We build desktop routers, label printers and dosing pumps, and their axes all need the same motor. We want a NEMA 23 stepper motor of our own to bolt into the existing brackets.

1. Mounting: a pilot of 38.1 ±0.05 mm, 1.6 mm high, and four 5 mm holes on a 47.14 mm square. We use M4 screws with the nuts on the motor's side. The round shaft is 6.35 +0/−0.013 mm and ends 20.6 mm from the mounting face.
2. Room: 57 mm square and 60 mm behind the mounting face. The lead exit may stand 5 mm proud on one side. Mass at most 0.8 kg.
3. Drive: 200 full steps a turn on our two-phase bipolar drives, which regulate each phase to 2.8 A from 24 V.
4. Torque: hold at least 1.1 Nm with both phases on, and still take full current at 300 rpm. Unpowered, it must turn by hand with no more than 60 mNm.
5. Shaft loads: 65 N sideways at the tip, and 12 N inwards without shifting. Life 10,000 running hours.
6. Environment: a 40 °C room with dust but no splashing, IP40. It must also hold at full current on a bench, unmounted, for as long as we like, with its outside below 100 °C.
7. Leads: four, told apart by colour, at least 180 mm long outside the motor, bare ends for screw terminals. A tug must not reach the windings.
8. Volume and cost: 100,000 a year at a works cost below €9.
9. Maker: a small-motor works. Its winding machines lay wire through a needle 1.5 mm wide, and it can spare four minutes of handwork a motor.

# The design

**Two hundred steps from two phases**

The drive gives four current states: each of two phases, forwards and reversed. For 200 steps a turn the rotor must therefore repeat itself 50 times round. A reluctance motor has no magnet and cannot tell forward current from reversed, so this drive would show it only two states. A can-stack motor needs a magnet with 50 pole pairs, and its claws would be about 1.1 mm apart on a 35 mm bore. I choose a hybrid: one ring magnet, magnetised along the shaft, between two toothed steel cores of 50 teeth each. One core is all north and the other all south, and they are offset by half a tooth, 3.6°.

Eight stator poles stand 45° apart. That is 6.25 rotor teeth, so each pole lies a quarter tooth off its neighbour. Odd poles are phase A and even ones phase B. Each step moves the rotor a quarter of 7.2°, which is 1.8°.

With both phases on, torque is √2 × 50 × flux linkage × current. For 1.1 Nm at 2.8 A a phase needs 5.6 mWb-turns. Four coils of 28 turns make 112 turns, so each pole's net flux must swing about 50 µWb each way.

**No housing round the stack**

The flange is 56.4 mm square. If a tube with a 1.5 mm wall enclosed the stator, even the full 57 mm would leave 2.0 mm of yoke outside my slots. The yoke carries half of each pole's flux and the pole necks are 6.2 mm wide, so it wants 3.1 mm. I leave the tube out, which also saves its cost. The painted stack is the outside of the motor, with a 3.2 mm yoke, clamped between two end caps by four long screws. The corners belong to the mounting bolts, so they are hollowed over the whole length and the M4 nuts can be reached. The tie screws sit beside the hollows, outside the coil slots.

The stack is 32 mm long, the caps 10 and 10.5. Filling the 60 mm allowance would add 7.5 mm of stack. Each millimetre holds about 2,050 mm² of steel and 225 mm² of copper in section, or 18 g, so the motor would gain 135 g and pass 0.8 kg.

**Wire that survives the bench**

The unmounted hold decides the wire. A phase has 112 turns of about 92 mm, or 10.3 m. In 0.8 mm wire (0.503 mm²) that is 0.36 Ω, or 0.39 Ω with the leads. Two phases lose 2 × 2.8² × 0.39 = 6.1 W cold and about 7.7 W hot. The motor's 0.018 m² of surface sheds roughly 10 W/m²K, so it rises some 43 K, to about 83 °C. The same turns in 0.53 mm wire would lose over 13 W even before it warms, and pass 110 °C.

More turns would help torque but spoil speed. At 300 rpm the current alternates at 250 Hz. With an estimated 2 mH, the inductance takes 8.8 V, the magnet's voltage about 10.3 V and the resistance 1.1 V. Even added straight, that is 20.2 V of the 24. Twice the turns would quadruple the inductance, which alone would need 35 V.

The needle needs a way in. Lanes 2.1 mm wide run from the bore into the slots and on between neighbouring coils. With 0.2 mm of epoxy on each side of the mouth, the 1.5 mm needle has 0.1 mm to spare a side. Separate pole segments would be easier to wind, but they put joints in the yoke and make eight pieces of one. Each phase is instead one unbroken wire through its four coils, which leaves four joints to solder. Moulded polyamide end rings carry the coils round the stack's ends. The rear ring also has pins for the crossovers and a guard wall outside them.

**Keeping a 0.07 mm gap**

The bore is 35 mm and the rotor 34.86 mm, so the radial gap is 0.07 mm. Everything that centres the rotor follows from that. Each cap has a 34.98 mm spigot that enters the honed bore by 1.2 mm, turned in the same chucking as its bearing seat. Plain bushes would spend part of the gap on running clearance and wear. I use two shielded 608 ball bearings, whose 8 mm bore also passes over the output shaft.

I size the shaft for 75 N across its tip and 15 N along it. Over 20.6 mm the side load bends the 6.35 mm section to 61 MPa. With 1.26 Nm of torque the combined stress is 75 MPa. The side load reverses at every turn, and the 0.4 mm fillet at the journal roughly doubles its share to 120 MPa, half of the 240 MPa or so that stainless 303 endures. Between the bearings the shaft bows about 2 µm. The bearing centres are 43 mm apart and the tip is 24.1 mm ahead of the front one, so that bearing carries 75 × 67.1 / 43 = 117 N. Even with the washer's push added, a rating of about 3.3 kN leaves over 300,000 hours at 300 rpm, so the grease will set the life.

A wave washer behind the rear bearing, squeezed from 1.25 to 0.65 mm, pushes the rotor forward with about 30 N.

The shaft must not be magnetic. A 10.5 mm steel one could carry about 0.17 mWb at 2 T, a sixth of what the magnet can give, straight past the air gap. Type 303 is non-magnetic and turns freely. A 12.7 mm collar stops both cores and takes the press force, so the brittle magnet does not.

Rotor tooth width sets the unpowered drag. I make the teeth 0.97 mm wide, 0.44 of the pitch, against 0.85 mm on the stator. The estimate is about 38 mNm.

**Making 100,000 a year**

The caps are die-cast A380, with only the fits and faces turned. Machining them from solid would miss the cost. Zinc would add about 4 g for every cm³ on roughly 30 cm³, and so use up the mass allowance. Stator and rotor sheets are 0.5 mm electrical steel, stamped and interlocked in the die; the bore is honed and the rotor teeth are ground. Both rotor cores are the same piece. The shaft is turned from 12.7 mm bar, which stays as the collar, and its five fits are ground together. The magnet is sintered NdFeB and the grommet moulded EPDM. Bearings, washer, lacing cord and M3 × 45 screws are bought.

**Order of assembly**

The end rings go on the coated stator, then phase A is wound, then B. The leads pass through the grommet, are soldered and sleeved, and are laced to the two pins beside it. The winding is varnished and the bore honed. The cores are pressed on from opposite ends with the magnet bonded between them, then the bearings. The rear cap with its washer goes on first, its notch closing round the grommet, then the rotor, front cap and screws. The magnet is magnetised last, so the parts go together without pull.

**Against the brief**

1. Mounting: met; pilot, holes and shaft are as given, and a 9 mm circle round each bolt is free for its nut.
2. Room and mass: met for the motor itself; 56.4 mm square, 52.5 mm behind the face, grommet 2 mm proud, about 0.7 kg. The leads are open: they leave upright in a 3.6 mm bundle, which cannot bend over within the 3 mm left of the 5. Either the buyer grants more room there, or the grommet must turn them backward.
3. Drive: met; 200 steps at 2.8 A.
4. Torque: to be tested. I estimate 1.3 Nm and rate the motor at 1.26. It depends on the sheets being pressed to at least 97% steel. Full current at 300 rpm depends on the measured inductance. Drag is to be tested too: 0.01 mm of rotor tooth width shifts it by about 10 mNm.
5. Shaft loads: met for 65 N. The 12 N push is to be tested: tolerances may bring the washer down to about 15 N, which leaves little in hand. Bearing fatigue life is met by calculation; grease life is to be tested.
6. Environment: about 83 °C by estimate, to be tested. IP40 is to be tested; rims, grommet and bearing shields are there to stop its 1 mm wire, not the finest dust.
7. Leads: length met, about 208 mm in four colours, with stripped ends. The tug is to be tested.
8. Volume and cost: not costed; parts, tooling and labour must be added up against the €9 before release. Casting, stamping, the missing housing, the shared rotor core and stock bearings serve it.
9. Maker: the needle fits. Handwork is to be timed.

Some weak spots remain. With every tolerance at its worst, eccentricity could use up the whole air gap, so each motor is turned by hand to feel for rubbing before it is magnetised. That only sorts them: the fits of spigots, seats and journals must still be tightened until their worst sum leaves a gap. The low resistance suits a regulated drive only; even a constant 2.5 V would push over 6 A through a phase. The wire must be laid in order, since 30 turns would just fit. M3 × 45 is not a length that every supplier stocks. Drawing the rotor out weakens the magnet, so a worn motor is replaced whole.

design.py (build123d, millimetres) builds the pieces and their assembly, and ends with product, the parts list, where each made piece names the folder of its shop programs. Its other words: bodies: what moves as one, the first standing still; joins: how the copies of a body hold; joints: a tree, each at 0 in the pose drawn; flexible: thin and springy; order: each copy with the way it comes from, and how far; show: about six seconds of the product at work; stands: false if it is held, hung or bolted down; mounted: what a wall, door or bench holds; in_place: wound, tied or threaded where it sits; yearly: how many are made in a year; spec: the ratings, loads, sizes and flows of such a product; harnesses: wires and cables with their ends, holds and runs, cut to length.

FILE: design.py
"""NEMA 23 hybrid stepper motor: two phases, 1.8 degrees a step, 2.8 A, 1.26 Nm."""
from math import cos, radians, sin, tan

from build123d import *


# Frame
FRAME = 56.4
FRONT_L, STACK_L, REAR_L = 10, 32, 10.5
LOBE_W, LOBE_R, HOLLOW_R = 38, 2, 4.5  # the corners are hollowed for the mounting bolts
SHEET = 0.5
SEAM_PITCH, SEAM_DEPTH = 4 * SHEET, 0.1
BORE, AIR_GAP = 35, 0.07

# NEMA 23 face
FLANGE_T, FLANGE_R, FLANGE_CHAMFER = 4.8, 3, 0.4
MOUNT_PITCH, MOUNT_D = 47.14, 5
PILOT_D, PILOT_H = 38.1, 1.6
OUTPUT_D, OUTPUT_L = 6.35, 20.6
SHAFT_HOLE_D = 11.4  # the rear cap has the same hole

# Tie screws: ISO 7045 M3 x 45, with the cross recess ISO 4757 H1
SCREW_X, SCREW_Y = 25.2, 15.8
SCREW_D, SCREW_PITCH, SCREW_HOLE_D = 3, 0.5, 3.4
SCREW_L = 45
HEAD_D, HEAD_H, HEAD_R = 5.6, 2.4, 1.2
CROSS_D, CROSS_W, CROSS_CORE_D, CROSS_DEPTH = 3, 0.6, 1.8, 1.7
POCKET_W, POCKET_DEPTH, POCKET_R = 7.8, 2.8, 0.5

# Inside the caps
DRAFT, CORE_DRAFT, CAST_R = 1, 3, 0.8
STOCK, EDGE = 0.4, 0.3  # left on the castings for turning; chamfer of turned edges
FRONT_ROOM, REAR_ROOM = 7.5, 8.7  # depth for the coil ends
PAD_WALL = 1.5  # round and under each screw pocket
ROOM_AF, ROOM_DIAGONAL_AF = 52.8, 52.4
SPIGOT_D, SPIGOT_H = BORE - 0.02, 1.2  # g7 in the stator's bore
RECESS_D, RECESS = 16, 0.3  # keeps the hub clear of the inner ring and of the pole teeth
HUB_CORES, HUB_CORE_W, HUB_CORE_ARC, HUB_CORE_DEPTH = 6, 3, 38, 8

# Bearings 608-2Z/C3 on k5 journals in H7 seats, and their preload washer
BEARING_BORE, BEARING_D, BEARING_W = 8, 22, 7
INNER_RING_D, OUTER_RING_BORE = 12.5, 13.1
BALLS, BALL_D, BALL_CIRCLE_R, RACE_R = 7, 4, 7.5, 2.05
JOURNAL_D, SEAT_D = BEARING_BORE + 0.004, BEARING_D + 0.01
WAVE_D, WAVE_BORE, WAVE_T, WAVES = 21.7, 15.8, 0.25, 3
WAVE_FREE, WAVE_FITTED = 1.25, 0.65  # about 30 N; it springs back from flat

# Stator, in which each pole lies a quarter of a tooth off its neighbour
POLES, POLE_W, POLE_TEETH = 8, 6.2, 6
SHOE_BACK, YOKE_IN = 19.3, 25  # from the axis to the two ends of a pole's neck
STATOR_TOOTH_GAP, STATOR_TOOTH_H = 1.35, 0.7
LANE_W = 2.1  # for the winding needle, 1.5 wide: through each slot's mouth and on between its two coils

# Rotor, whose 50 teeth give 200 steps a turn with four current states
TEETH, ROTOR_TOOTH_GAP, ROTOR_TOOTH_H = 50, 1.22, 0.7  # a tooth is 0.44 of the pitch, which keeps the detent weak
TOOTH_PITCH = 360 / TEETH
ROTOR_D = BORE - 2 * AIR_GAP
CORE_L, CORE_BORE = 12.5, 10.5
CORE_SEAT_D = CORE_BORE + 0.015  # both ground to IT5; the fit tightens as the motor warms
GUIDE_D, LEAD_IN_L = 10.4, 0.4  # a core slides over the guide and meets its seat on a cone
MAGNET_D, MAGNET_BORE, MAGNET_T, BOND = 33.4, 13, 3, 0.05
COLLAR_D, COLLAR_W = 12.7, MAGNET_T + 2 * BOND  # inside the magnet; it stops both cores and takes the press's force
SHAFT_CHAMFER, STEP_CHAMFER, SHAFT_FILLET, RELIEF_W, RELIEF_DEPTH = 0.5, 0.2, 0.4, 0.9, 0.2

# Coils, four in series for a phase
TURNS, AMPS = 28, 2.8
WIRE_D, ENAMEL_D = 0.8, 0.85
LINING_T, LINING_PLAY = 0.2, 0.05  # the epoxy coat that insulates the slots
LINED = LINING_T + LINING_PLAY
COIL_BUILD = 4.3  # four layers of six turns, and four turns more on the yoke's side
COIL_W = YOKE_IN - SHOE_BACK - 2 * LINED
COIL_R = (YOKE_IN + SHOE_BACK) / 2

# Insulators, which carry the coils round the ends of the stack
WALL_T, WALL_DRAFT, BRIDGE_T, BRIDGE_R = 0.9, 0.5, 0.9, 0.8
COIL_H = BRIDGE_T + COIL_BUILD
PIN_D, PIN_H, PIN_CIRCLE_R = 2.1, 8.2, 24.7  # in the slots' corners, beyond the needle
RIB_L, RIB_W, TONGUE_W, TONGUE_L = 2.4, 1, 1.9, 3  # each corner's rib reaches into its slot as a tongue
GUARD_H = 7.4  # the rear insulator's outer wall stands between the crossovers and the cap
EXIT_W, EXIT_SILL, EXIT_R = 13, 3, 0.8  # its opening for the leads and the grommet's lips

# Grommet; lengths run back from the end of the stack
GROMMET_W, GROMMET_L, GROMMET_T, GROMMET_R, GROMMET_LAP = 11, 9.5, 2, 2, 1.6
GROMMET_MOUTH_W, GROMMET_MOUTH_L, GROMMET_MOUTH_AT = 6.4, 5.2, 3.5
THROAT_D, THROAT_L, THROAT_AT = 3.6, 1.1, 4.3  # grips the four leads
NOTCH_W, NOTCH_L, NECK_WALL, FAN_W = 9.6, 7.6, 0.8, 7.2
LIP_W, LIP_L, LIP_T, LIP_DROP = 12, 4.2, 0.7, 2.1

PHASE_A, PHASE_B = (7, 1, 3, 5), (2, 4, 6, 8)  # the poles as each wire passes them
CROSSOVER_L, CROSSOVER_R, WIRE_LEVELS = 32.4, 26.25, (COIL_H + 0.5, COIL_H + 1.5)
TIE_R, TIE_H, TIE_L = 21.7, COIL_H + 1.3, 13.8  # where the leads are laced down, and their length to there
LACED = (1, 8)  # at the pins that follow these poles
CORD_D, HITCH_D, PAIR_D = 0.5, 2, 3.2  # the cord, and its eyes round the pin and round a pair of leads
SPAN_L, SLEEVE_L = 17.2, 10.7  # from pin to pin, and from the last one to the solder joint
WIRE_EXIT, JOINT_SIDE = (23.5, 5.2), 3  # on a coil's end: where a crossover leaves it, and where a joint lies
LEAD_ARC = [(2, 43, 64), (5, 39, 73), (8, 32, 85), (11, 24, 94), (16, 14, 98), (29, -7, 97), (34, -17, 92),
            (40, -29, 82), (44, -39, 70), (43, -46, 55), (41, -52, 40), (39, -56, 28), (30, -60, 20)]
LEAD_L, LEAD_END = 208, (13, -67, 3)
LEAD_TIPS = {"black": (11, -65, 5), "green": (12, -68, 2), "red": (9, -68, 4), "blue": (22, -68, 1)}

# Places along the axis, back from the mounting face
STACK_END = FRONT_L + STACK_L
MIDDLE = FRONT_L + STACK_L / 2
REAR_BEARING_AT = STACK_END + 1
SHAFT_END = REAR_BEARING_AT + BEARING_W
REAR_SEAT_DEPTH = SHAFT_END + WAVE_FITTED - STACK_END


def polar(r, angle):
    return r * cos(radians(angle)), r * sin(radians(angle))


def screw_places(hand=1):
    """The pinwheel of tie screws, seen from the front (1) or from behind (-1)."""
    x, y = SCREW_X, hand * SCREW_Y
    return [(x, y), (-y, x), (-x, -y), (y, -x)]


def outline():
    """The section that the stack and both caps share."""
    with BuildSketch() as s:
        Rectangle(FRAME, FRAME)
        with GridLocations(FRAME, FRAME, 2, 2):
            RectangleRounded(FRAME - LOBE_W, FRAME - LOBE_W, HOLLOW_R, mode=Mode.SUBTRACT)
        fillet([v for v in s.vertices() if max(abs(v.X), abs(v.Y)) > FRAME / 2 - LOBE_R], LOBE_R)
    return s.sketch


def drafted(section, z0, z1, angle):
    """A prism that has this section at z0 and narrows toward z1; a negative angle widens it."""
    with BuildPart() as p:
        with BuildSketch(Plane.XY.offset(z0)):
            add(section)
        extrude(amount=z1 - z0)
        draft(p.faces().filter_by(Axis.Z, reverse=True), Plane.XY.offset(z0), angle if z1 > z0 else -angle)
    return p.part


def cap_room(depth):
    """The octagonal room for the coil ends, round a cap's hub."""
    with BuildPart() as p:
        with BuildSketch(Plane.XY.offset(-STOCK)) as s:
            Rectangle(ROOM_AF, ROOM_AF)
            Rectangle(ROOM_DIAGONAL_AF, ROOM_DIAGONAL_AF, rotation=45, mode=Mode.INTERSECT)
            fillet(s.vertices(), 2 * CAST_R)
        extrude(amount=STOCK + depth, taper=CORE_DRAFT)
        add(cap_hub(depth), mode=Mode.SUBTRACT)
        fillet(p.edges().group_by(Axis.Z)[-1], CAST_R)
    return p.part


def cap_hub(depth):
    with BuildSketch() as s:
        Circle(BORE / 2 + STOCK)
    return drafted(s.sketch, -SPIGOT_H - STOCK, depth, -CORE_DRAFT)


def hub_cores(seat_depth):
    """What is cored out of a hub: bearing seat, shaft hole and the pockets that keep its walls even."""
    hub_end = Plane.XY.offset(-SPIGOT_H - STOCK)
    with BuildLine() as arc:
        CenterArc((0, 0), (BORE + BEARING_D) / 4, -HUB_CORE_ARC / 2, HUB_CORE_ARC)
    with BuildPart() as p:
        with BuildSketch(hub_end):
            Circle(BEARING_D / 2 - EDGE)
        extrude(amount=SPIGOT_H + seat_depth, taper=2 * DRAFT)
        fillet(p.edges().sort_by(Axis.Z)[-1], CAST_R)
        with BuildSketch(Plane.XY.offset(seat_depth - STOCK)):
            Circle(SHAFT_HOLE_D / 2 - STOCK)
        extrude(amount=2 * PILOT_H, taper=CORE_DRAFT)
        with BuildSketch(hub_end), PolarLocations(0, HUB_CORES):
            SlotArc(arc.edge(), HUB_CORE_W)
        extrude(amount=HUB_CORE_DEPTH, taper=CORE_DRAFT)
        fillet(p.edges(Select.LAST).group_by(Axis.Z)[-1], CAST_R)
    return p.part


def screw_pockets():
    """Four pockets for the screw heads, open to the flange's edges."""
    with BuildSketch() as s, Locations((SCREW_X + POCKET_W / 2, SCREW_Y)):
        SlotCenterToCenter(POCKET_W, POCKET_W)
    with BuildPart() as pocket:
        add(drafted(s.sketch, FRONT_L + STOCK, FRONT_L - POCKET_DEPTH, CORE_DRAFT))
        fillet(pocket.edges().group_by(Axis.Z)[0], POCKET_R)
    with BuildPart() as p, PolarLocations(0, 4):
        add(pocket.part)
    return p.part


def pocket_pad():
    """Stands in the coil room behind a screw pocket, and gives it a full wall."""
    r, top = POCKET_W / 2 + PAD_WALL, FRONT_L - POCKET_DEPTH - PAD_WALL
    foot = r + (FRONT_ROOM - top) * tan(radians(CORE_DRAFT))
    with BuildPart() as p:
        with BuildSketch(Plane.XZ) as s:
            Polygon((0, top), (r, top), (foot, FRONT_ROOM), (foot + PAD_WALL, FRONT_ROOM), (0, FRONT_L), align=None)
            fillet(s.vertices().sort_by_distance((r, top))[:2], CAST_R)
        revolve()
    return p.part


def front_casting():
    """z = 0 is the rim on the stack; the flange is up."""
    face = FRONT_L + STOCK
    with BuildSketch() as flange:
        RectangleRounded(FRAME, FRAME, FLANGE_R)
    with BuildPart() as room:
        add(cap_room(FRONT_ROOM))
        with Locations(screw_places()):
            add(pocket_pad(), mode=Mode.SUBTRACT)
    with BuildPart() as p:
        add(drafted(flange.sketch, face, FRONT_L - FLANGE_T, DRAFT))
        add(drafted(outline(), face, -STOCK, DRAFT))
        chamfer(p.edges().group_by(Axis.Z)[-1], STOCK + FLANGE_CHAMFER)
        with BuildSketch(Plane.XY.offset(face)):
            Circle(PILOT_D / 2 + STOCK)
        extrude(amount=PILOT_H - STOCK, taper=CORE_DRAFT)
        add(cap_hub(FRONT_ROOM))
        add(room.part, mode=Mode.SUBTRACT)
        add(hub_cores(FRONT_L), mode=Mode.SUBTRACT)
        add(screw_pockets(), mode=Mode.SUBTRACT)
    return p.part


def lead_notch():
    with BuildPart() as p:
        with BuildSketch(Plane.XY.offset(-STOCK)), Locations((0, FRAME / 2)):
            Rectangle(NOTCH_W, NOTCH_W)
        extrude(amount=STOCK + NOTCH_L, taper=CORE_DRAFT)
    return p.part


def rear_casting():
    """z = 0 is the rim on the stack; the back of the motor is up."""
    with BuildPart() as p:
        add(drafted(outline(), -STOCK, REAR_L, DRAFT))
        fillet(p.edges().group_by(Axis.Z)[-1], STOCK)
        add(cap_hub(REAR_ROOM))
        add(cap_room(REAR_ROOM), mode=Mode.SUBTRACT)
        add(hub_cores(REAR_SEAT_DEPTH), mode=Mode.SUBTRACT)
        add(lead_notch(), mode=Mode.SUBTRACT)
    return p.part


def cap_turning(seat_depth):
    """What one chucking takes off a cap: rim, spigot, bearing seat and shaft hole."""
    spigot, seat, recess, hole = SPIGOT_D / 2, SEAT_D / 2, RECESS_D / 2, SHAFT_HOLE_D / 2
    with BuildPart() as p:
        with BuildSketch(Plane.XZ) as s:
            Polygon((0, -2 * SPIGOT_H), (FRAME, -2 * SPIGOT_H), (FRAME, 0), (COIL_R, 0), (COIL_R, RECESS),
                    (spigot, RECESS), (spigot, -SPIGOT_H), (seat, -SPIGOT_H), (seat, seat_depth), (recess, seat_depth),
                    (recess, seat_depth + RECESS), (hole, seat_depth + RECESS), (hole, 2 * seat_depth),
                    (0, 2 * seat_depth), align=None)
            chamfer(s.vertices().group_by(Axis.Y)[1], EDGE)
        revolve()
    return p.part


def make_front_cap():
    top = FRONT_L + PILOT_H
    with BuildPart() as p:
        add(front_casting())
        add(cap_turning(FRONT_L), mode=Mode.SUBTRACT)
        with BuildSketch(Plane.XZ):  # mounting face and pilot
            Polygon((PILOT_D / 2, FRONT_L), (FRAME, FRONT_L), (FRAME, top + EDGE),
                    (PILOT_D / 2 - 2 * EDGE, top + EDGE), (PILOT_D / 2, top - EDGE), align=None)
        revolve(mode=Mode.SUBTRACT)
        with GridLocations(MOUNT_PITCH, MOUNT_PITCH, 2, 2):
            Hole(MOUNT_D / 2)
        with Locations(screw_places()):
            Hole(SCREW_HOLE_D / 2)
    return p.part


def make_rear_cap():
    with BuildPart() as p:
        add(rear_casting())
        add(cap_turning(REAR_SEAT_DEPTH), mode=Mode.SUBTRACT)
        with Locations(screw_places(-1)):
            Hole(SCREW_D / 2)  # tapped M3
    return p.part


def octagon(apothem):
    with BuildSketch() as s:
        RegularPolygon(apothem, POLES, major_radius=False, rotation=180 / POLES)
    return s.sketch


def lanes():
    """The winding needle's ways from the bore into the slots."""
    with BuildSketch() as s, PolarLocations(SHOE_BACK, POLES, 180 / POLES):
        Rectangle(POLE_W, LANE_W)
    return s.sketch


def slots():
    """The eight winding slots between the poles."""
    with BuildSketch() as s:
        add(octagon(YOKE_IN))
        add(octagon(SHOE_BACK), mode=Mode.SUBTRACT)
        with PolarLocations(COIL_R, POLES):
            Rectangle(POLE_W, POLE_W, mode=Mode.SUBTRACT)
    return s.sketch


def make_stator_core(stock=0):
    """The laminated stack; stock is what honing takes from its bore."""
    gaps = POLE_TEETH - 1
    with BuildPart() as seam:
        with BuildSketch():
            Circle(FRAME)
            offset(outline(), -SEAM_DEPTH, mode=Mode.SUBTRACT)
        extrude(amount=SHEET)
    with BuildPart() as p:
        extrude(outline(), STACK_L)
        with Locations([(0, 0, k * SEAM_PITCH) for k in range(1, round(STACK_L / SEAM_PITCH))]):
            add(seam.part, mode=Mode.SUBTRACT)
        with BuildSketch():
            Circle(BORE / 2 - stock)
            add(slots())
            add(lanes())
            with PolarLocations(0, POLES, -(gaps - 1) / 2 * TOOTH_PITCH):
                with PolarLocations(BORE / 2, gaps, angular_range=gaps * TOOTH_PITCH):
                    SlotOverall(2 * STATOR_TOOTH_H, STATOR_TOOTH_GAP)
            with Locations(screw_places()):
                Circle(SCREW_HOLE_D / 2)
        extrude(amount=STACK_L, mode=Mode.SUBTRACT)
    return p.part


def insulator(height):
    """z = 0 lies on the end of the stack. Bridges over the poles join the inner walls to an outer one of this height."""
    with BuildPart() as bridge:
        Box(COIL_W + WALL_T, POLE_W + 2 * LINED, BRIDGE_T, align=(Align.CENTER, Align.CENTER, Align.MIN))
        fillet(bridge.edges().filter_by(Axis.X).group_by(Axis.Z)[-1], BRIDGE_R)
    with BuildPart() as p:
        with BuildSketch():
            add(octagon(YOKE_IN - LINED + WALL_T))
            add(octagon(YOKE_IN - LINED), mode=Mode.SUBTRACT)
        extrude(amount=height, taper=WALL_DRAFT)
        with PolarLocations(COIL_R, POLES):
            add(bridge.part)
        with BuildSketch():
            add(octagon(SHOE_BACK + LINED))
            add(octagon(SHOE_BACK + LINED - WALL_T), mode=Mode.SUBTRACT)
            add(lanes(), mode=Mode.SUBTRACT)
        extrude(amount=COIL_H, taper=WALL_DRAFT)
        for width, reach in ((RIB_L, COIL_H), (TONGUE_W, -TONGUE_L)):
            with BuildSketch(), PolarLocations(PIN_CIRCLE_R, POLES, 180 / POLES):
                Rectangle(width, RIB_W, align=(Align.MIN, Align.CENTER))
            extrude(amount=reach, taper=DRAFT)
    return p.part


def make_front_insulator():
    return insulator(COIL_H)


def make_rear_insulator():
    """With a pin in each corner to hook the crossovers behind, and a taller wall outside them."""
    with BuildPart() as p:
        add(insulator(GUARD_H))
        with BuildSketch(), PolarLocations(PIN_CIRCLE_R, POLES, 180 / POLES):
            Circle(PIN_D / 2)
        extrude(amount=PIN_H, taper=WALL_DRAFT)
        with BuildSketch(Plane.XZ.offset(-COIL_R)) as opening, Locations((0, PIN_H)):
            Trapezoid(EXIT_W, PIN_H - EXIT_SILL, 90 - DRAFT, rotation=180, align=(Align.CENTER, Align.MIN))
            fillet(opening.vertices().group_by(Axis.Y)[0], EXIT_R)
        extrude(amount=-COIL_W, mode=Mode.SUBTRACT)
    return p.part


def make_coil():
    """The room that one coil fills, out to the needle's lanes; x is the pole's axis."""
    eye_w, eye_l, half_pitch = POLE_W + 2 * LINED, STACK_L + 2 * BRIDGE_T, radians(180 / POLES)
    with BuildPart() as p:
        for x in (-COIL_W / 2, COIL_W / 2):
            width = 2 * (COIL_R + x) * tan(half_pitch) - LANE_W / cos(half_pitch)
            with BuildSketch(Plane.YZ.offset(x)):
                RectangleRounded(width, eye_l + 2 * COIL_BUILD, BRIDGE_R + (width - eye_w) / 2)
        loft()
        with BuildSketch(Plane.YZ):
            RectangleRounded(eye_w, eye_l, BRIDGE_R)
        extrude(amount=COIL_W, both=True, mode=Mode.SUBTRACT)
    return p.part


def make_lacing():
    """A cord hitched round a pin, which stands on the origin, and drawn tight round the pair of leads inside it."""
    with BuildPart() as p:
        Torus((HITCH_D + CORD_D) / 2, CORD_D / 2)
        with Locations((TIE_R - PIN_CIRCLE_R, 0)):
            Torus((PAIR_D + CORD_D) / 2, CORD_D / 2, rotation=(90, 0, 180))
    return p.part


def make_grommet():
    """z = 0 lies on top of the motor and y = 0 on the end of the stack; flange and lips straddle the rear cap's wall."""
    narrowing = tan(radians(CORE_DRAFT))
    with BuildPart() as p:
        with BuildSketch(), Locations((0, GROMMET_L / 2 - GROMMET_LAP)):
            RectangleRounded(GROMMET_W, GROMMET_L, GROMMET_R)
        extrude(amount=GROMMET_T)
        fillet(p.edges().group_by(Axis.Z)[-1], GROMMET_T / 4)
        with BuildSketch():
            Trapezoid(NOTCH_W - 2 * STOCK * narrowing, NOTCH_L, 90 - CORE_DRAFT, align=(Align.CENTER, Align.MIN))
        extrude(amount=-LIP_DROP)
        with BuildSketch(Plane.XY.offset(-LIP_DROP)), Locations((0, NOTCH_L - LIP_L / 2)):
            Rectangle(LIP_W, LIP_L)
            Rectangle(FAN_W, LIP_L, mode=Mode.SUBTRACT)
        extrude(amount=-LIP_T)
        with BuildSketch(), Locations((0, NOTCH_L / 2)):  # room for the four leads side by side
            RectangleRounded(FAN_W, NOTCH_L - 2 * NECK_WALL, NECK_WALL)
        extrude(amount=-LIP_DROP, mode=Mode.SUBTRACT)
        with BuildSketch(Plane.XY.offset(GROMMET_T)), Locations((0, GROMMET_MOUTH_AT)):
            SlotOverall(GROMMET_MOUTH_W, GROMMET_MOUTH_L)
        extrude(amount=THROAT_L - GROMMET_T, mode=Mode.SUBTRACT)
        with Locations((0, THROAT_AT)):
            Hole(THROAT_D / 2)
    return p.part


def shaft_half(length):
    """The section from the middle of the collar out over a core's seat and its guide to the end of a journal."""
    journal, guide, seat, collar = JOURNAL_D / 2, GUIDE_D / 2, CORE_SEAT_D / 2, COLLAR_D / 2
    stop, shoulder = COLLAR_W / 2, length - BEARING_W
    with BuildSketch() as s:
        Polygon((0, 0), (collar, 0), (collar, stop), (seat, stop), (seat, stop + CORE_L), (guide, stop + CORE_L + LEAD_IN_L),
                (guide, shoulder), (journal, shoulder), (journal, length), (0, length), align=None)
        for corner, size in [((collar, stop), STEP_CHAMFER), ((guide, shoulder), STEP_CHAMFER), ((journal, length), EDGE)]:
            chamfer(s.vertices().sort_by_distance(corner)[0], size)
        with Locations((seat - RELIEF_DEPTH, stop), (journal - RELIEF_DEPTH, shoulder)):  # grinding reliefs
            Rectangle(seat, RELIEF_W, align=Align.MIN, mode=Mode.SUBTRACT)
    return s.sketch


def make_shaft():
    """z = 0 is the middle of the collar; the output end is up."""
    output, tip = OUTPUT_D / 2, MIDDLE + OUTPUT_L
    with BuildPart() as p:
        with BuildSketch(Plane.XZ) as s:
            add(shaft_half(MIDDLE))
            Rectangle(output, tip, align=Align.MIN)
            chamfer(s.vertices().sort_by_distance((output, tip))[0], SHAFT_CHAMFER)
            fillet(s.vertices().sort_by_distance((output, MIDDLE))[0], SHAFT_FILLET)
        with BuildSketch(Plane.XZ.rotated((180, 0, 0))):
            add(shaft_half(SHAFT_END - MIDDLE))
        revolve()
    return p.part


def make_rotor_core(stock=0):
    """One pole of the magnet; stock is what grinding takes from teeth and bore."""
    with BuildPart() as p:
        with BuildSketch():
            Circle(ROTOR_D / 2 + stock)
            Circle(CORE_BORE / 2 - stock, mode=Mode.SUBTRACT)
            with PolarLocations(ROTOR_D / 2, TEETH):
                SlotOverall(2 * ROTOR_TOOTH_H, ROTOR_TOOTH_GAP, mode=Mode.SUBTRACT)
        extrude(amount=CORE_L)
    return p.part


def ring(outside, bore, width):
    with BuildPart() as p:
        with BuildSketch():
            Circle(outside / 2)
            Circle(bore / 2, mode=Mode.SUBTRACT)
        extrude(amount=width)
    return p.part


def make_magnet():
    """Magnetised along its axis."""
    return ring(MAGNET_D, MAGNET_BORE, MAGNET_T)


def make_inner_ring():
    with BuildPart() as p:
        add(ring(INNER_RING_D, BEARING_BORE, BEARING_W))
        with Locations((0, 0, BEARING_W / 2)):
            Torus(BALL_CIRCLE_R, RACE_R, mode=Mode.SUBTRACT)
    return p.part


def make_outer_ring():
    """With its shields and balls."""
    with BuildPart() as p:
        add(ring(BEARING_D, OUTER_RING_BORE, BEARING_W))
        chamfer(p.edges().filter_by(GeomType.CIRCLE).group_by(SortBy.RADIUS)[-1], EDGE)
        with Locations((0, 0, BEARING_W / 2)), PolarLocations(BALL_CIRCLE_R, BALLS):
            Sphere(BALL_D / 2)
    return p.part


def make_wave_washer():
    """About z = 0; drawn at its free height, so that it reaches into what squeezes it"""
    rise, steps = (WAVE_FREE - WAVE_T) / 2, 8
    with BuildPart() as wave:
        for step in range(steps + 1):
            with BuildSketch(Plane.XZ.rotated((0, 0, 360 / WAVES * step / steps))):
                with Locations(((WAVE_D + WAVE_BORE) / 4, rise * cos(radians(360 * step / steps)))):
                    Rectangle((WAVE_D - WAVE_BORE) / 2, WAVE_T)
        loft()
    with BuildPart() as p, PolarLocations(0, WAVES):
        add(wave.part)
    return p.part


def make_tie_screw():
    """z = 0 is under the head."""
    up, down = (Align.CENTER, Align.CENTER, Align.MIN), (Align.CENTER, Align.CENTER, Align.MAX)
    with BuildPart() as recess:
        with PolarLocations(0, 2, angular_range=180):
            Box(HEAD_D, CROSS_W, CROSS_DEPTH, align=down)
        Cone(CROSS_W, CROSS_D / 2, CROSS_DEPTH, align=down, mode=Mode.INTERSECT)
        Cone(CROSS_CORE_D / 4, CROSS_CORE_D / 2, CROSS_DEPTH, align=down)
    with BuildPart() as p:
        Cylinder(HEAD_D / 2, HEAD_H, align=up)
        fillet(p.edges().sort_by(Axis.Z)[-1], HEAD_R)
        Cylinder(SCREW_D / 2, SCREW_L, align=down)
        with Locations((0, 0, HEAD_H)):
            add(recess.part, mode=Mode.SUBTRACT)
    return p.part


def forward(y, turn=0):
    """On the motor's axis, y behind the mounting face, with the piece's z toward the output."""
    return Pos(0, y, FRAME / 2) * Rot(90, 0, 0) * Rot(0, 0, turn)


def backward(y, turn=0):
    return forward(y, turn) * Rot(0, 180, 0)


def pole_angle(n):
    """Pole 1 is on top. Odd poles are phase A, even poles phase B."""
    return 90 + (n - 1) * 360 / POLES


def on_pole(n, r, side, height):
    """A point behind the stack: r out along pole n, and so far to the side of the next pole."""
    return [*(forward(STACK_END + height, pole_angle(n)) * Pos(r, side)).position]


def coil_end(n, by, r, side, height, heading):
    """An end of coil n's wire, so far above the coil; it leaves so many degrees off the pole's outward direction."""
    x, z = polar(1, pole_angle(n) + heading)
    return {"on": f"Coil-{n}", "by": by, "at": on_pole(n, r, side, COIL_H + height), "out": [x, 0.1, z]}


def crossover(n, to):
    """From coil n, between two pins and the guard wall, to the next coil of its phase, which is wound the other way round."""
    phase, level = ("A", WIRE_LEVELS[0]) if n in PHASE_A else ("B", WIRE_LEVELS[1])
    r, side = WIRE_EXIT
    pins = [on_pole(n + step, CROSSOVER_R, 0, level) for step in (0.5, 1.5)]
    return {"name": f"Crossover {n}-{to}", "after": f"Coil-{to}",  # the uncut winding wire itself
            "ends": {"finish": coil_end(n, "lead", r, side, ENAMEL_D / 2, 72),
                     "start": coil_end(to, "lead", r, -side, ENAMEL_D / 2, -72)},
            "runs": [{"via": ["finish", CROSSOVER_L, *pins, "start"], "dressed": True}],
            "cables": [{"kind": "1x0.5 enamelled wire", "d": ENAMEL_D, "from": "finish", "to": "start",
                        "cores": [[f"{phase}{n}{to}", "1", "1", "orange", AMPS]]}]}


def tie(n):
    """At the pin that follows pole n the leads are laced down if it is next to the grommet, else bedded in silicone."""
    x, z = polar(1, pole_angle(n + 0.5) + 90)
    by = {"by": f"Lacing-{LACED.index(n) + 1}"} if n in LACED else {"by": "glue", "on": "Rear insulator-1"}
    return by | {"at": on_pole(n + 0.5, TIE_R, 0, TIE_H), "along": [x, 0, z]}


def leads():
    """Four leads, soldered to the phase ends, sleeved, held at each pin that they pass and twisted outside the grommet."""
    # each phase end's coil, and the pins on its way from the grommet
    ways = {"A1": (PHASE_A[0], [8, 7]), "A2": (PHASE_A[-1], [1, 2, 3, 4]), "B1": (PHASE_B[0], [1]), "B2": (PHASE_B[-1], [8])}
    ends = {"driver": {"by": "open", "at": LEAD_END, "out": [0.5, 0.35, 0.8], "pins": LEAD_TIPS}}  # stripped
    holds = {"grommet": {"by": "Grommet-1", "at": on_pole(1, (FRAME + THROAT_L) / 2, 0, THROAT_AT), "along": [0, -0.3, 1]}}
    runs = [{"via": ["grommet", LEAD_L, *LEAD_ARC, "driver"], "cover": "twisted", "dressed": True},
            ["pin1", TIE_L, "grommet"], ["pin8", TIE_L, "grommet"]]
    for end, (n, pins) in ways.items():
        hand = 1 if pins[0] == 1 else -1
        ends[end] = coil_end(n, "solder", COIL_R, JOINT_SIDE * hand, 1.3, -85 * hand)
        holds |= {f"pin{pin}": tie(pin) for pin in pins}
        runs += [[f"pin{a}", SPAN_L, on_pole(max(a, b), COIL_R - 1.3, 0, TIE_H + 0.7), f"pin{b}"]
                 for a, b in zip(pins, pins[1:])]
        runs += [{"via": [f"pin{pins[-1]}", SLEEVE_L, end], "cover": "shrink"}]  # over the joint, and varnished to the coil
    return {"name": "Leads", "after": "Grommet-1", "ends": ends, "holds": holds, "runs": runs,
            "wires": [[net, f"{end}.1", f"driver.{colour}", f"AWG22 silicone {colour}", AMPS] for net, end, colour in
                      (("A+", "A1", "black"), ("B+", "B1", "red"), ("A-", "A2", "green"), ("B-", "B2", "blue"))]}


if __name__ == "__main__":
    coil, rotor_core, screw = make_coil(), make_rotor_core(), make_tie_screw()
    inner_ring, outer_ring, lacing = make_inner_ring(), make_outer_ring(), make_lacing()
    assembly = Compound(children=[
        forward(FRONT_L) * make_front_cap(),  # Front cap-1
        forward(STACK_END) * make_stator_core(),  # Stator core-1
        backward(STACK_END) * make_rear_cap(),  # Rear cap-1
        forward(FRONT_L) * make_front_insulator(),  # Front insulator-1
        backward(STACK_END) * make_rear_insulator(),  # Rear insulator-1
        *[forward(MIDDLE, pole_angle(n + 1)) * Pos(COIL_R, 0) * coil for n in range(POLES)],  # Coil
        Pos(0, STACK_END, FRAME) * make_grommet(),  # Grommet-1
        *[forward(STACK_END + TIE_H, pole_angle(n + 0.5)) * Pos(PIN_CIRCLE_R, 0) * lacing for n in LACED],  # Lacing
        forward(MIDDLE) * make_shaft(),  # Shaft-1
        forward(MIDDLE - COLLAR_W / 2) * rotor_core,  # Rotor core-1
        backward(MIDDLE - MAGNET_T / 2) * make_magnet(),  # Magnet-1
        backward(MIDDLE + COLLAR_W / 2, TOOTH_PITCH / 2) * rotor_core,  # Rotor core-2
        *[backward(y) * inner_ring for y in (0, REAR_BEARING_AT)],  # Bearing inner ring
        *[backward(y) * outer_ring for y in (0, REAR_BEARING_AT)],  # Bearing outer ring
        backward(SHAFT_END + WAVE_FITTED / 2) * make_wave_washer(),  # Wave washer-1
        *[forward(POCKET_DEPTH) * Pos(place) * screw for place in screw_places()],  # Tie screw
    ])

FRONT, BACK, UP = [0, -1, 0], [0, 1, 0], [0, 0, 1]
M3 = {"d": SCREW_D, "pitch": SCREW_PITCH}
COILS = [f"Coil-{n + 1}" for n in range(POLES)]
SCREWS = [f"Tie screw-{n + 1}" for n in range(4)]
LACINGS = ["Lacing-1", "Lacing-2"]

product = {
    "name": "NEMA 23 stepper motor",
    "yearly": 100000,
    "pieces": {
        "Front cap": {"folder": "front_cap", "material": "aluminium A380", "finish": "aluminium"},
        "Rear cap": {"folder": "rear_cap", "material": "aluminium A380", "finish": "aluminium",
                     "threads": [M3 | {"male": False, "from": [*at, 0], "to": [*at, REAR_L]} for at in screw_places(-1)]},
        "Stator core": {"folder": "stator_core", "material": "electrical steel M400-50A", "finish": "black paint"},
        "Front insulator": {"folder": "front_insulator", "material": "PA6 V0", "finish": "white plastic"},
        "Rear insulator": {"folder": "rear_insulator", "material": "PA6 V0", "finish": "white plastic"},
        "Coil": {"folder": "coil", "material": "copper winding", "finish": "copper"},
        "Grommet": {"folder": "grommet", "material": "rubber EPDM", "finish": "black rubber"},
        "Lacing": {"bought": f"polyester lacing cord {CORD_D}", "material": "cord", "finish": "white plastic"},
        "Shaft": {"folder": "shaft", "material": "stainless steel 303", "finish": "stainless steel"},
        "Rotor core": {"folder": "rotor_core", "material": "electrical steel M400-50A", "finish": "steel"},
        "Magnet": {"folder": "magnet", "material": "magnet NdFeB", "finish": "nickel"},  # N42SH, for 150 C
        "Bearing inner ring": {"bought": "BEARING 608"},  # both rings are one greased 608-2Z/C3
        "Bearing outer ring": {"bought": "BEARING 608"},
        "Wave washer": {"bought": f"wave spring washer {WAVE_BORE} x {WAVE_D} x {WAVE_T}", "material": "spring steel",
                        "finish": "blackened steel", "flexible": True},
        "Tie screw": {"bought": f"ISO7045 M{SCREW_D}x{SCREW_L}", "finish": "blackened steel"},
    },
    "bodies": {
        "stator": ["Stator core-1"],
        "rotor": ["Shaft-1", "Rotor core-1", "Rotor core-2", "Magnet-1", "Bearing inner ring-1", "Bearing inner ring-2"],
    },
    "joins": [
        *[[f"{piece}-{n}", "Shaft-1", "press"] for piece in ("Rotor core", "Bearing inner ring") for n in (1, 2)],
        *[["Magnet-1", f"Rotor core-{n}", "glue"] for n in (1, 2)],
        *[[name, f"{end} insulator-1", "glue"] for name in COILS for end in ("Front", "Rear")],  # varnish
        *[[f"{end} insulator-1", "Stator core-1", "glue"] for end in ("Front", "Rear")],  # varnish
        *[[name, "Rear insulator-1", "tie"] for name in LACINGS],
        *[[name, "Rear cap-1", "glue"] for name in SCREWS],  # threadlocker; tightened to 0.8 Nm
    ],
    "joints": [{"name": "shaft", "type": "hinge", "on": "stator", "moves": "rotor", "at": [0, 0, FRAME / 2], "axis": BACK}],
    "harnesses": [leads(), *[crossover(*pair) for phase in (PHASE_A, PHASE_B) for pair in zip(phase, phase[1:])]],
    "order": [
        {"put": ["Stator core-1"]},
        {"put": ["Front insulator-1"], "from": FRONT, "travel": 10},
        {"put": ["Rear insulator-1"], "from": BACK, "travel": 10},
        *[{"put": [f"Coil-{n}" for n in phase], "in_place": "wound"} for phase in (PHASE_A, PHASE_B)],
        {"put": ["Grommet-1"], "from": UP, "travel": 10},
        {"put": LACINGS, "in_place": "tied"},
        {"group": "rear end", "steps": [{"put": ["Rear cap-1"]}, {"put": ["Wave washer-1"], "from": FRONT, "travel": 15}]},
        {"put": ["@rear end"], "from": BACK, "travel": 15},
        {"group": "rotor", "steps": [
            {"put": ["Shaft-1"]},  # each core is pressed from its own end onto the collar; a fixture sets their offset
            {"put": ["Rotor core-1"], "from": FRONT, "travel": 50},
            *[{"put": [name], "from": BACK, "travel": 30} for name in ("Magnet-1", "Rotor core-2")],
            {"put": ["Bearing inner ring-1", "Bearing outer ring-1"], "from": FRONT, "travel": 30},
            {"put": ["Bearing inner ring-2", "Bearing outer ring-2"], "from": BACK, "travel": 10}]},
        {"put": ["@rotor"], "from": FRONT, "travel": 50},
        {"put": ["Front cap-1"], "from": FRONT, "travel": 35},
        {"put": SCREWS, "from": FRONT, "travel": 50},
    ],
    "show": [
        *[{"move": {"shaft": step * TOOTH_PITCH / 4}, "seconds": 0.3} for step in (1, 2, 3, 4)],
        {"move": {"shaft": 720}, "seconds": 3, "steady": True},
        {"move": {"shaft": 360}, "seconds": 1.8},
    ],
    "spec": {
        "size": [FRAME, OUTPUT_L + STACK_END + REAR_L, FRAME + GROMMET_T],  # without the leads
        "grams": 700,
        "watts": 14,  # the loss that the frame may shed: 6 in the copper, the rest in the iron at speed
        "volts": 24,  # the supply that its driver chops to 2.8 A; a phase drops 1.1 V at rest
        "mates": [["Front cap-1", "NEMA 23 motor"]],
        "loads": [{"joint": "shaft", "newton_metres": 1.26},
                  {"on": "Shaft-1", "newtons": 75, "way": [0, 0, -1], "at": [0, -OUTPUT_L, FRAME / 2]},
                  {"on": "Shaft-1", "newtons": 15, "way": BACK, "at": [0, -OUTPUT_L, FRAME / 2]}],
    },
    "stands": False,
    "mounted": ["Front cap-1"],
}
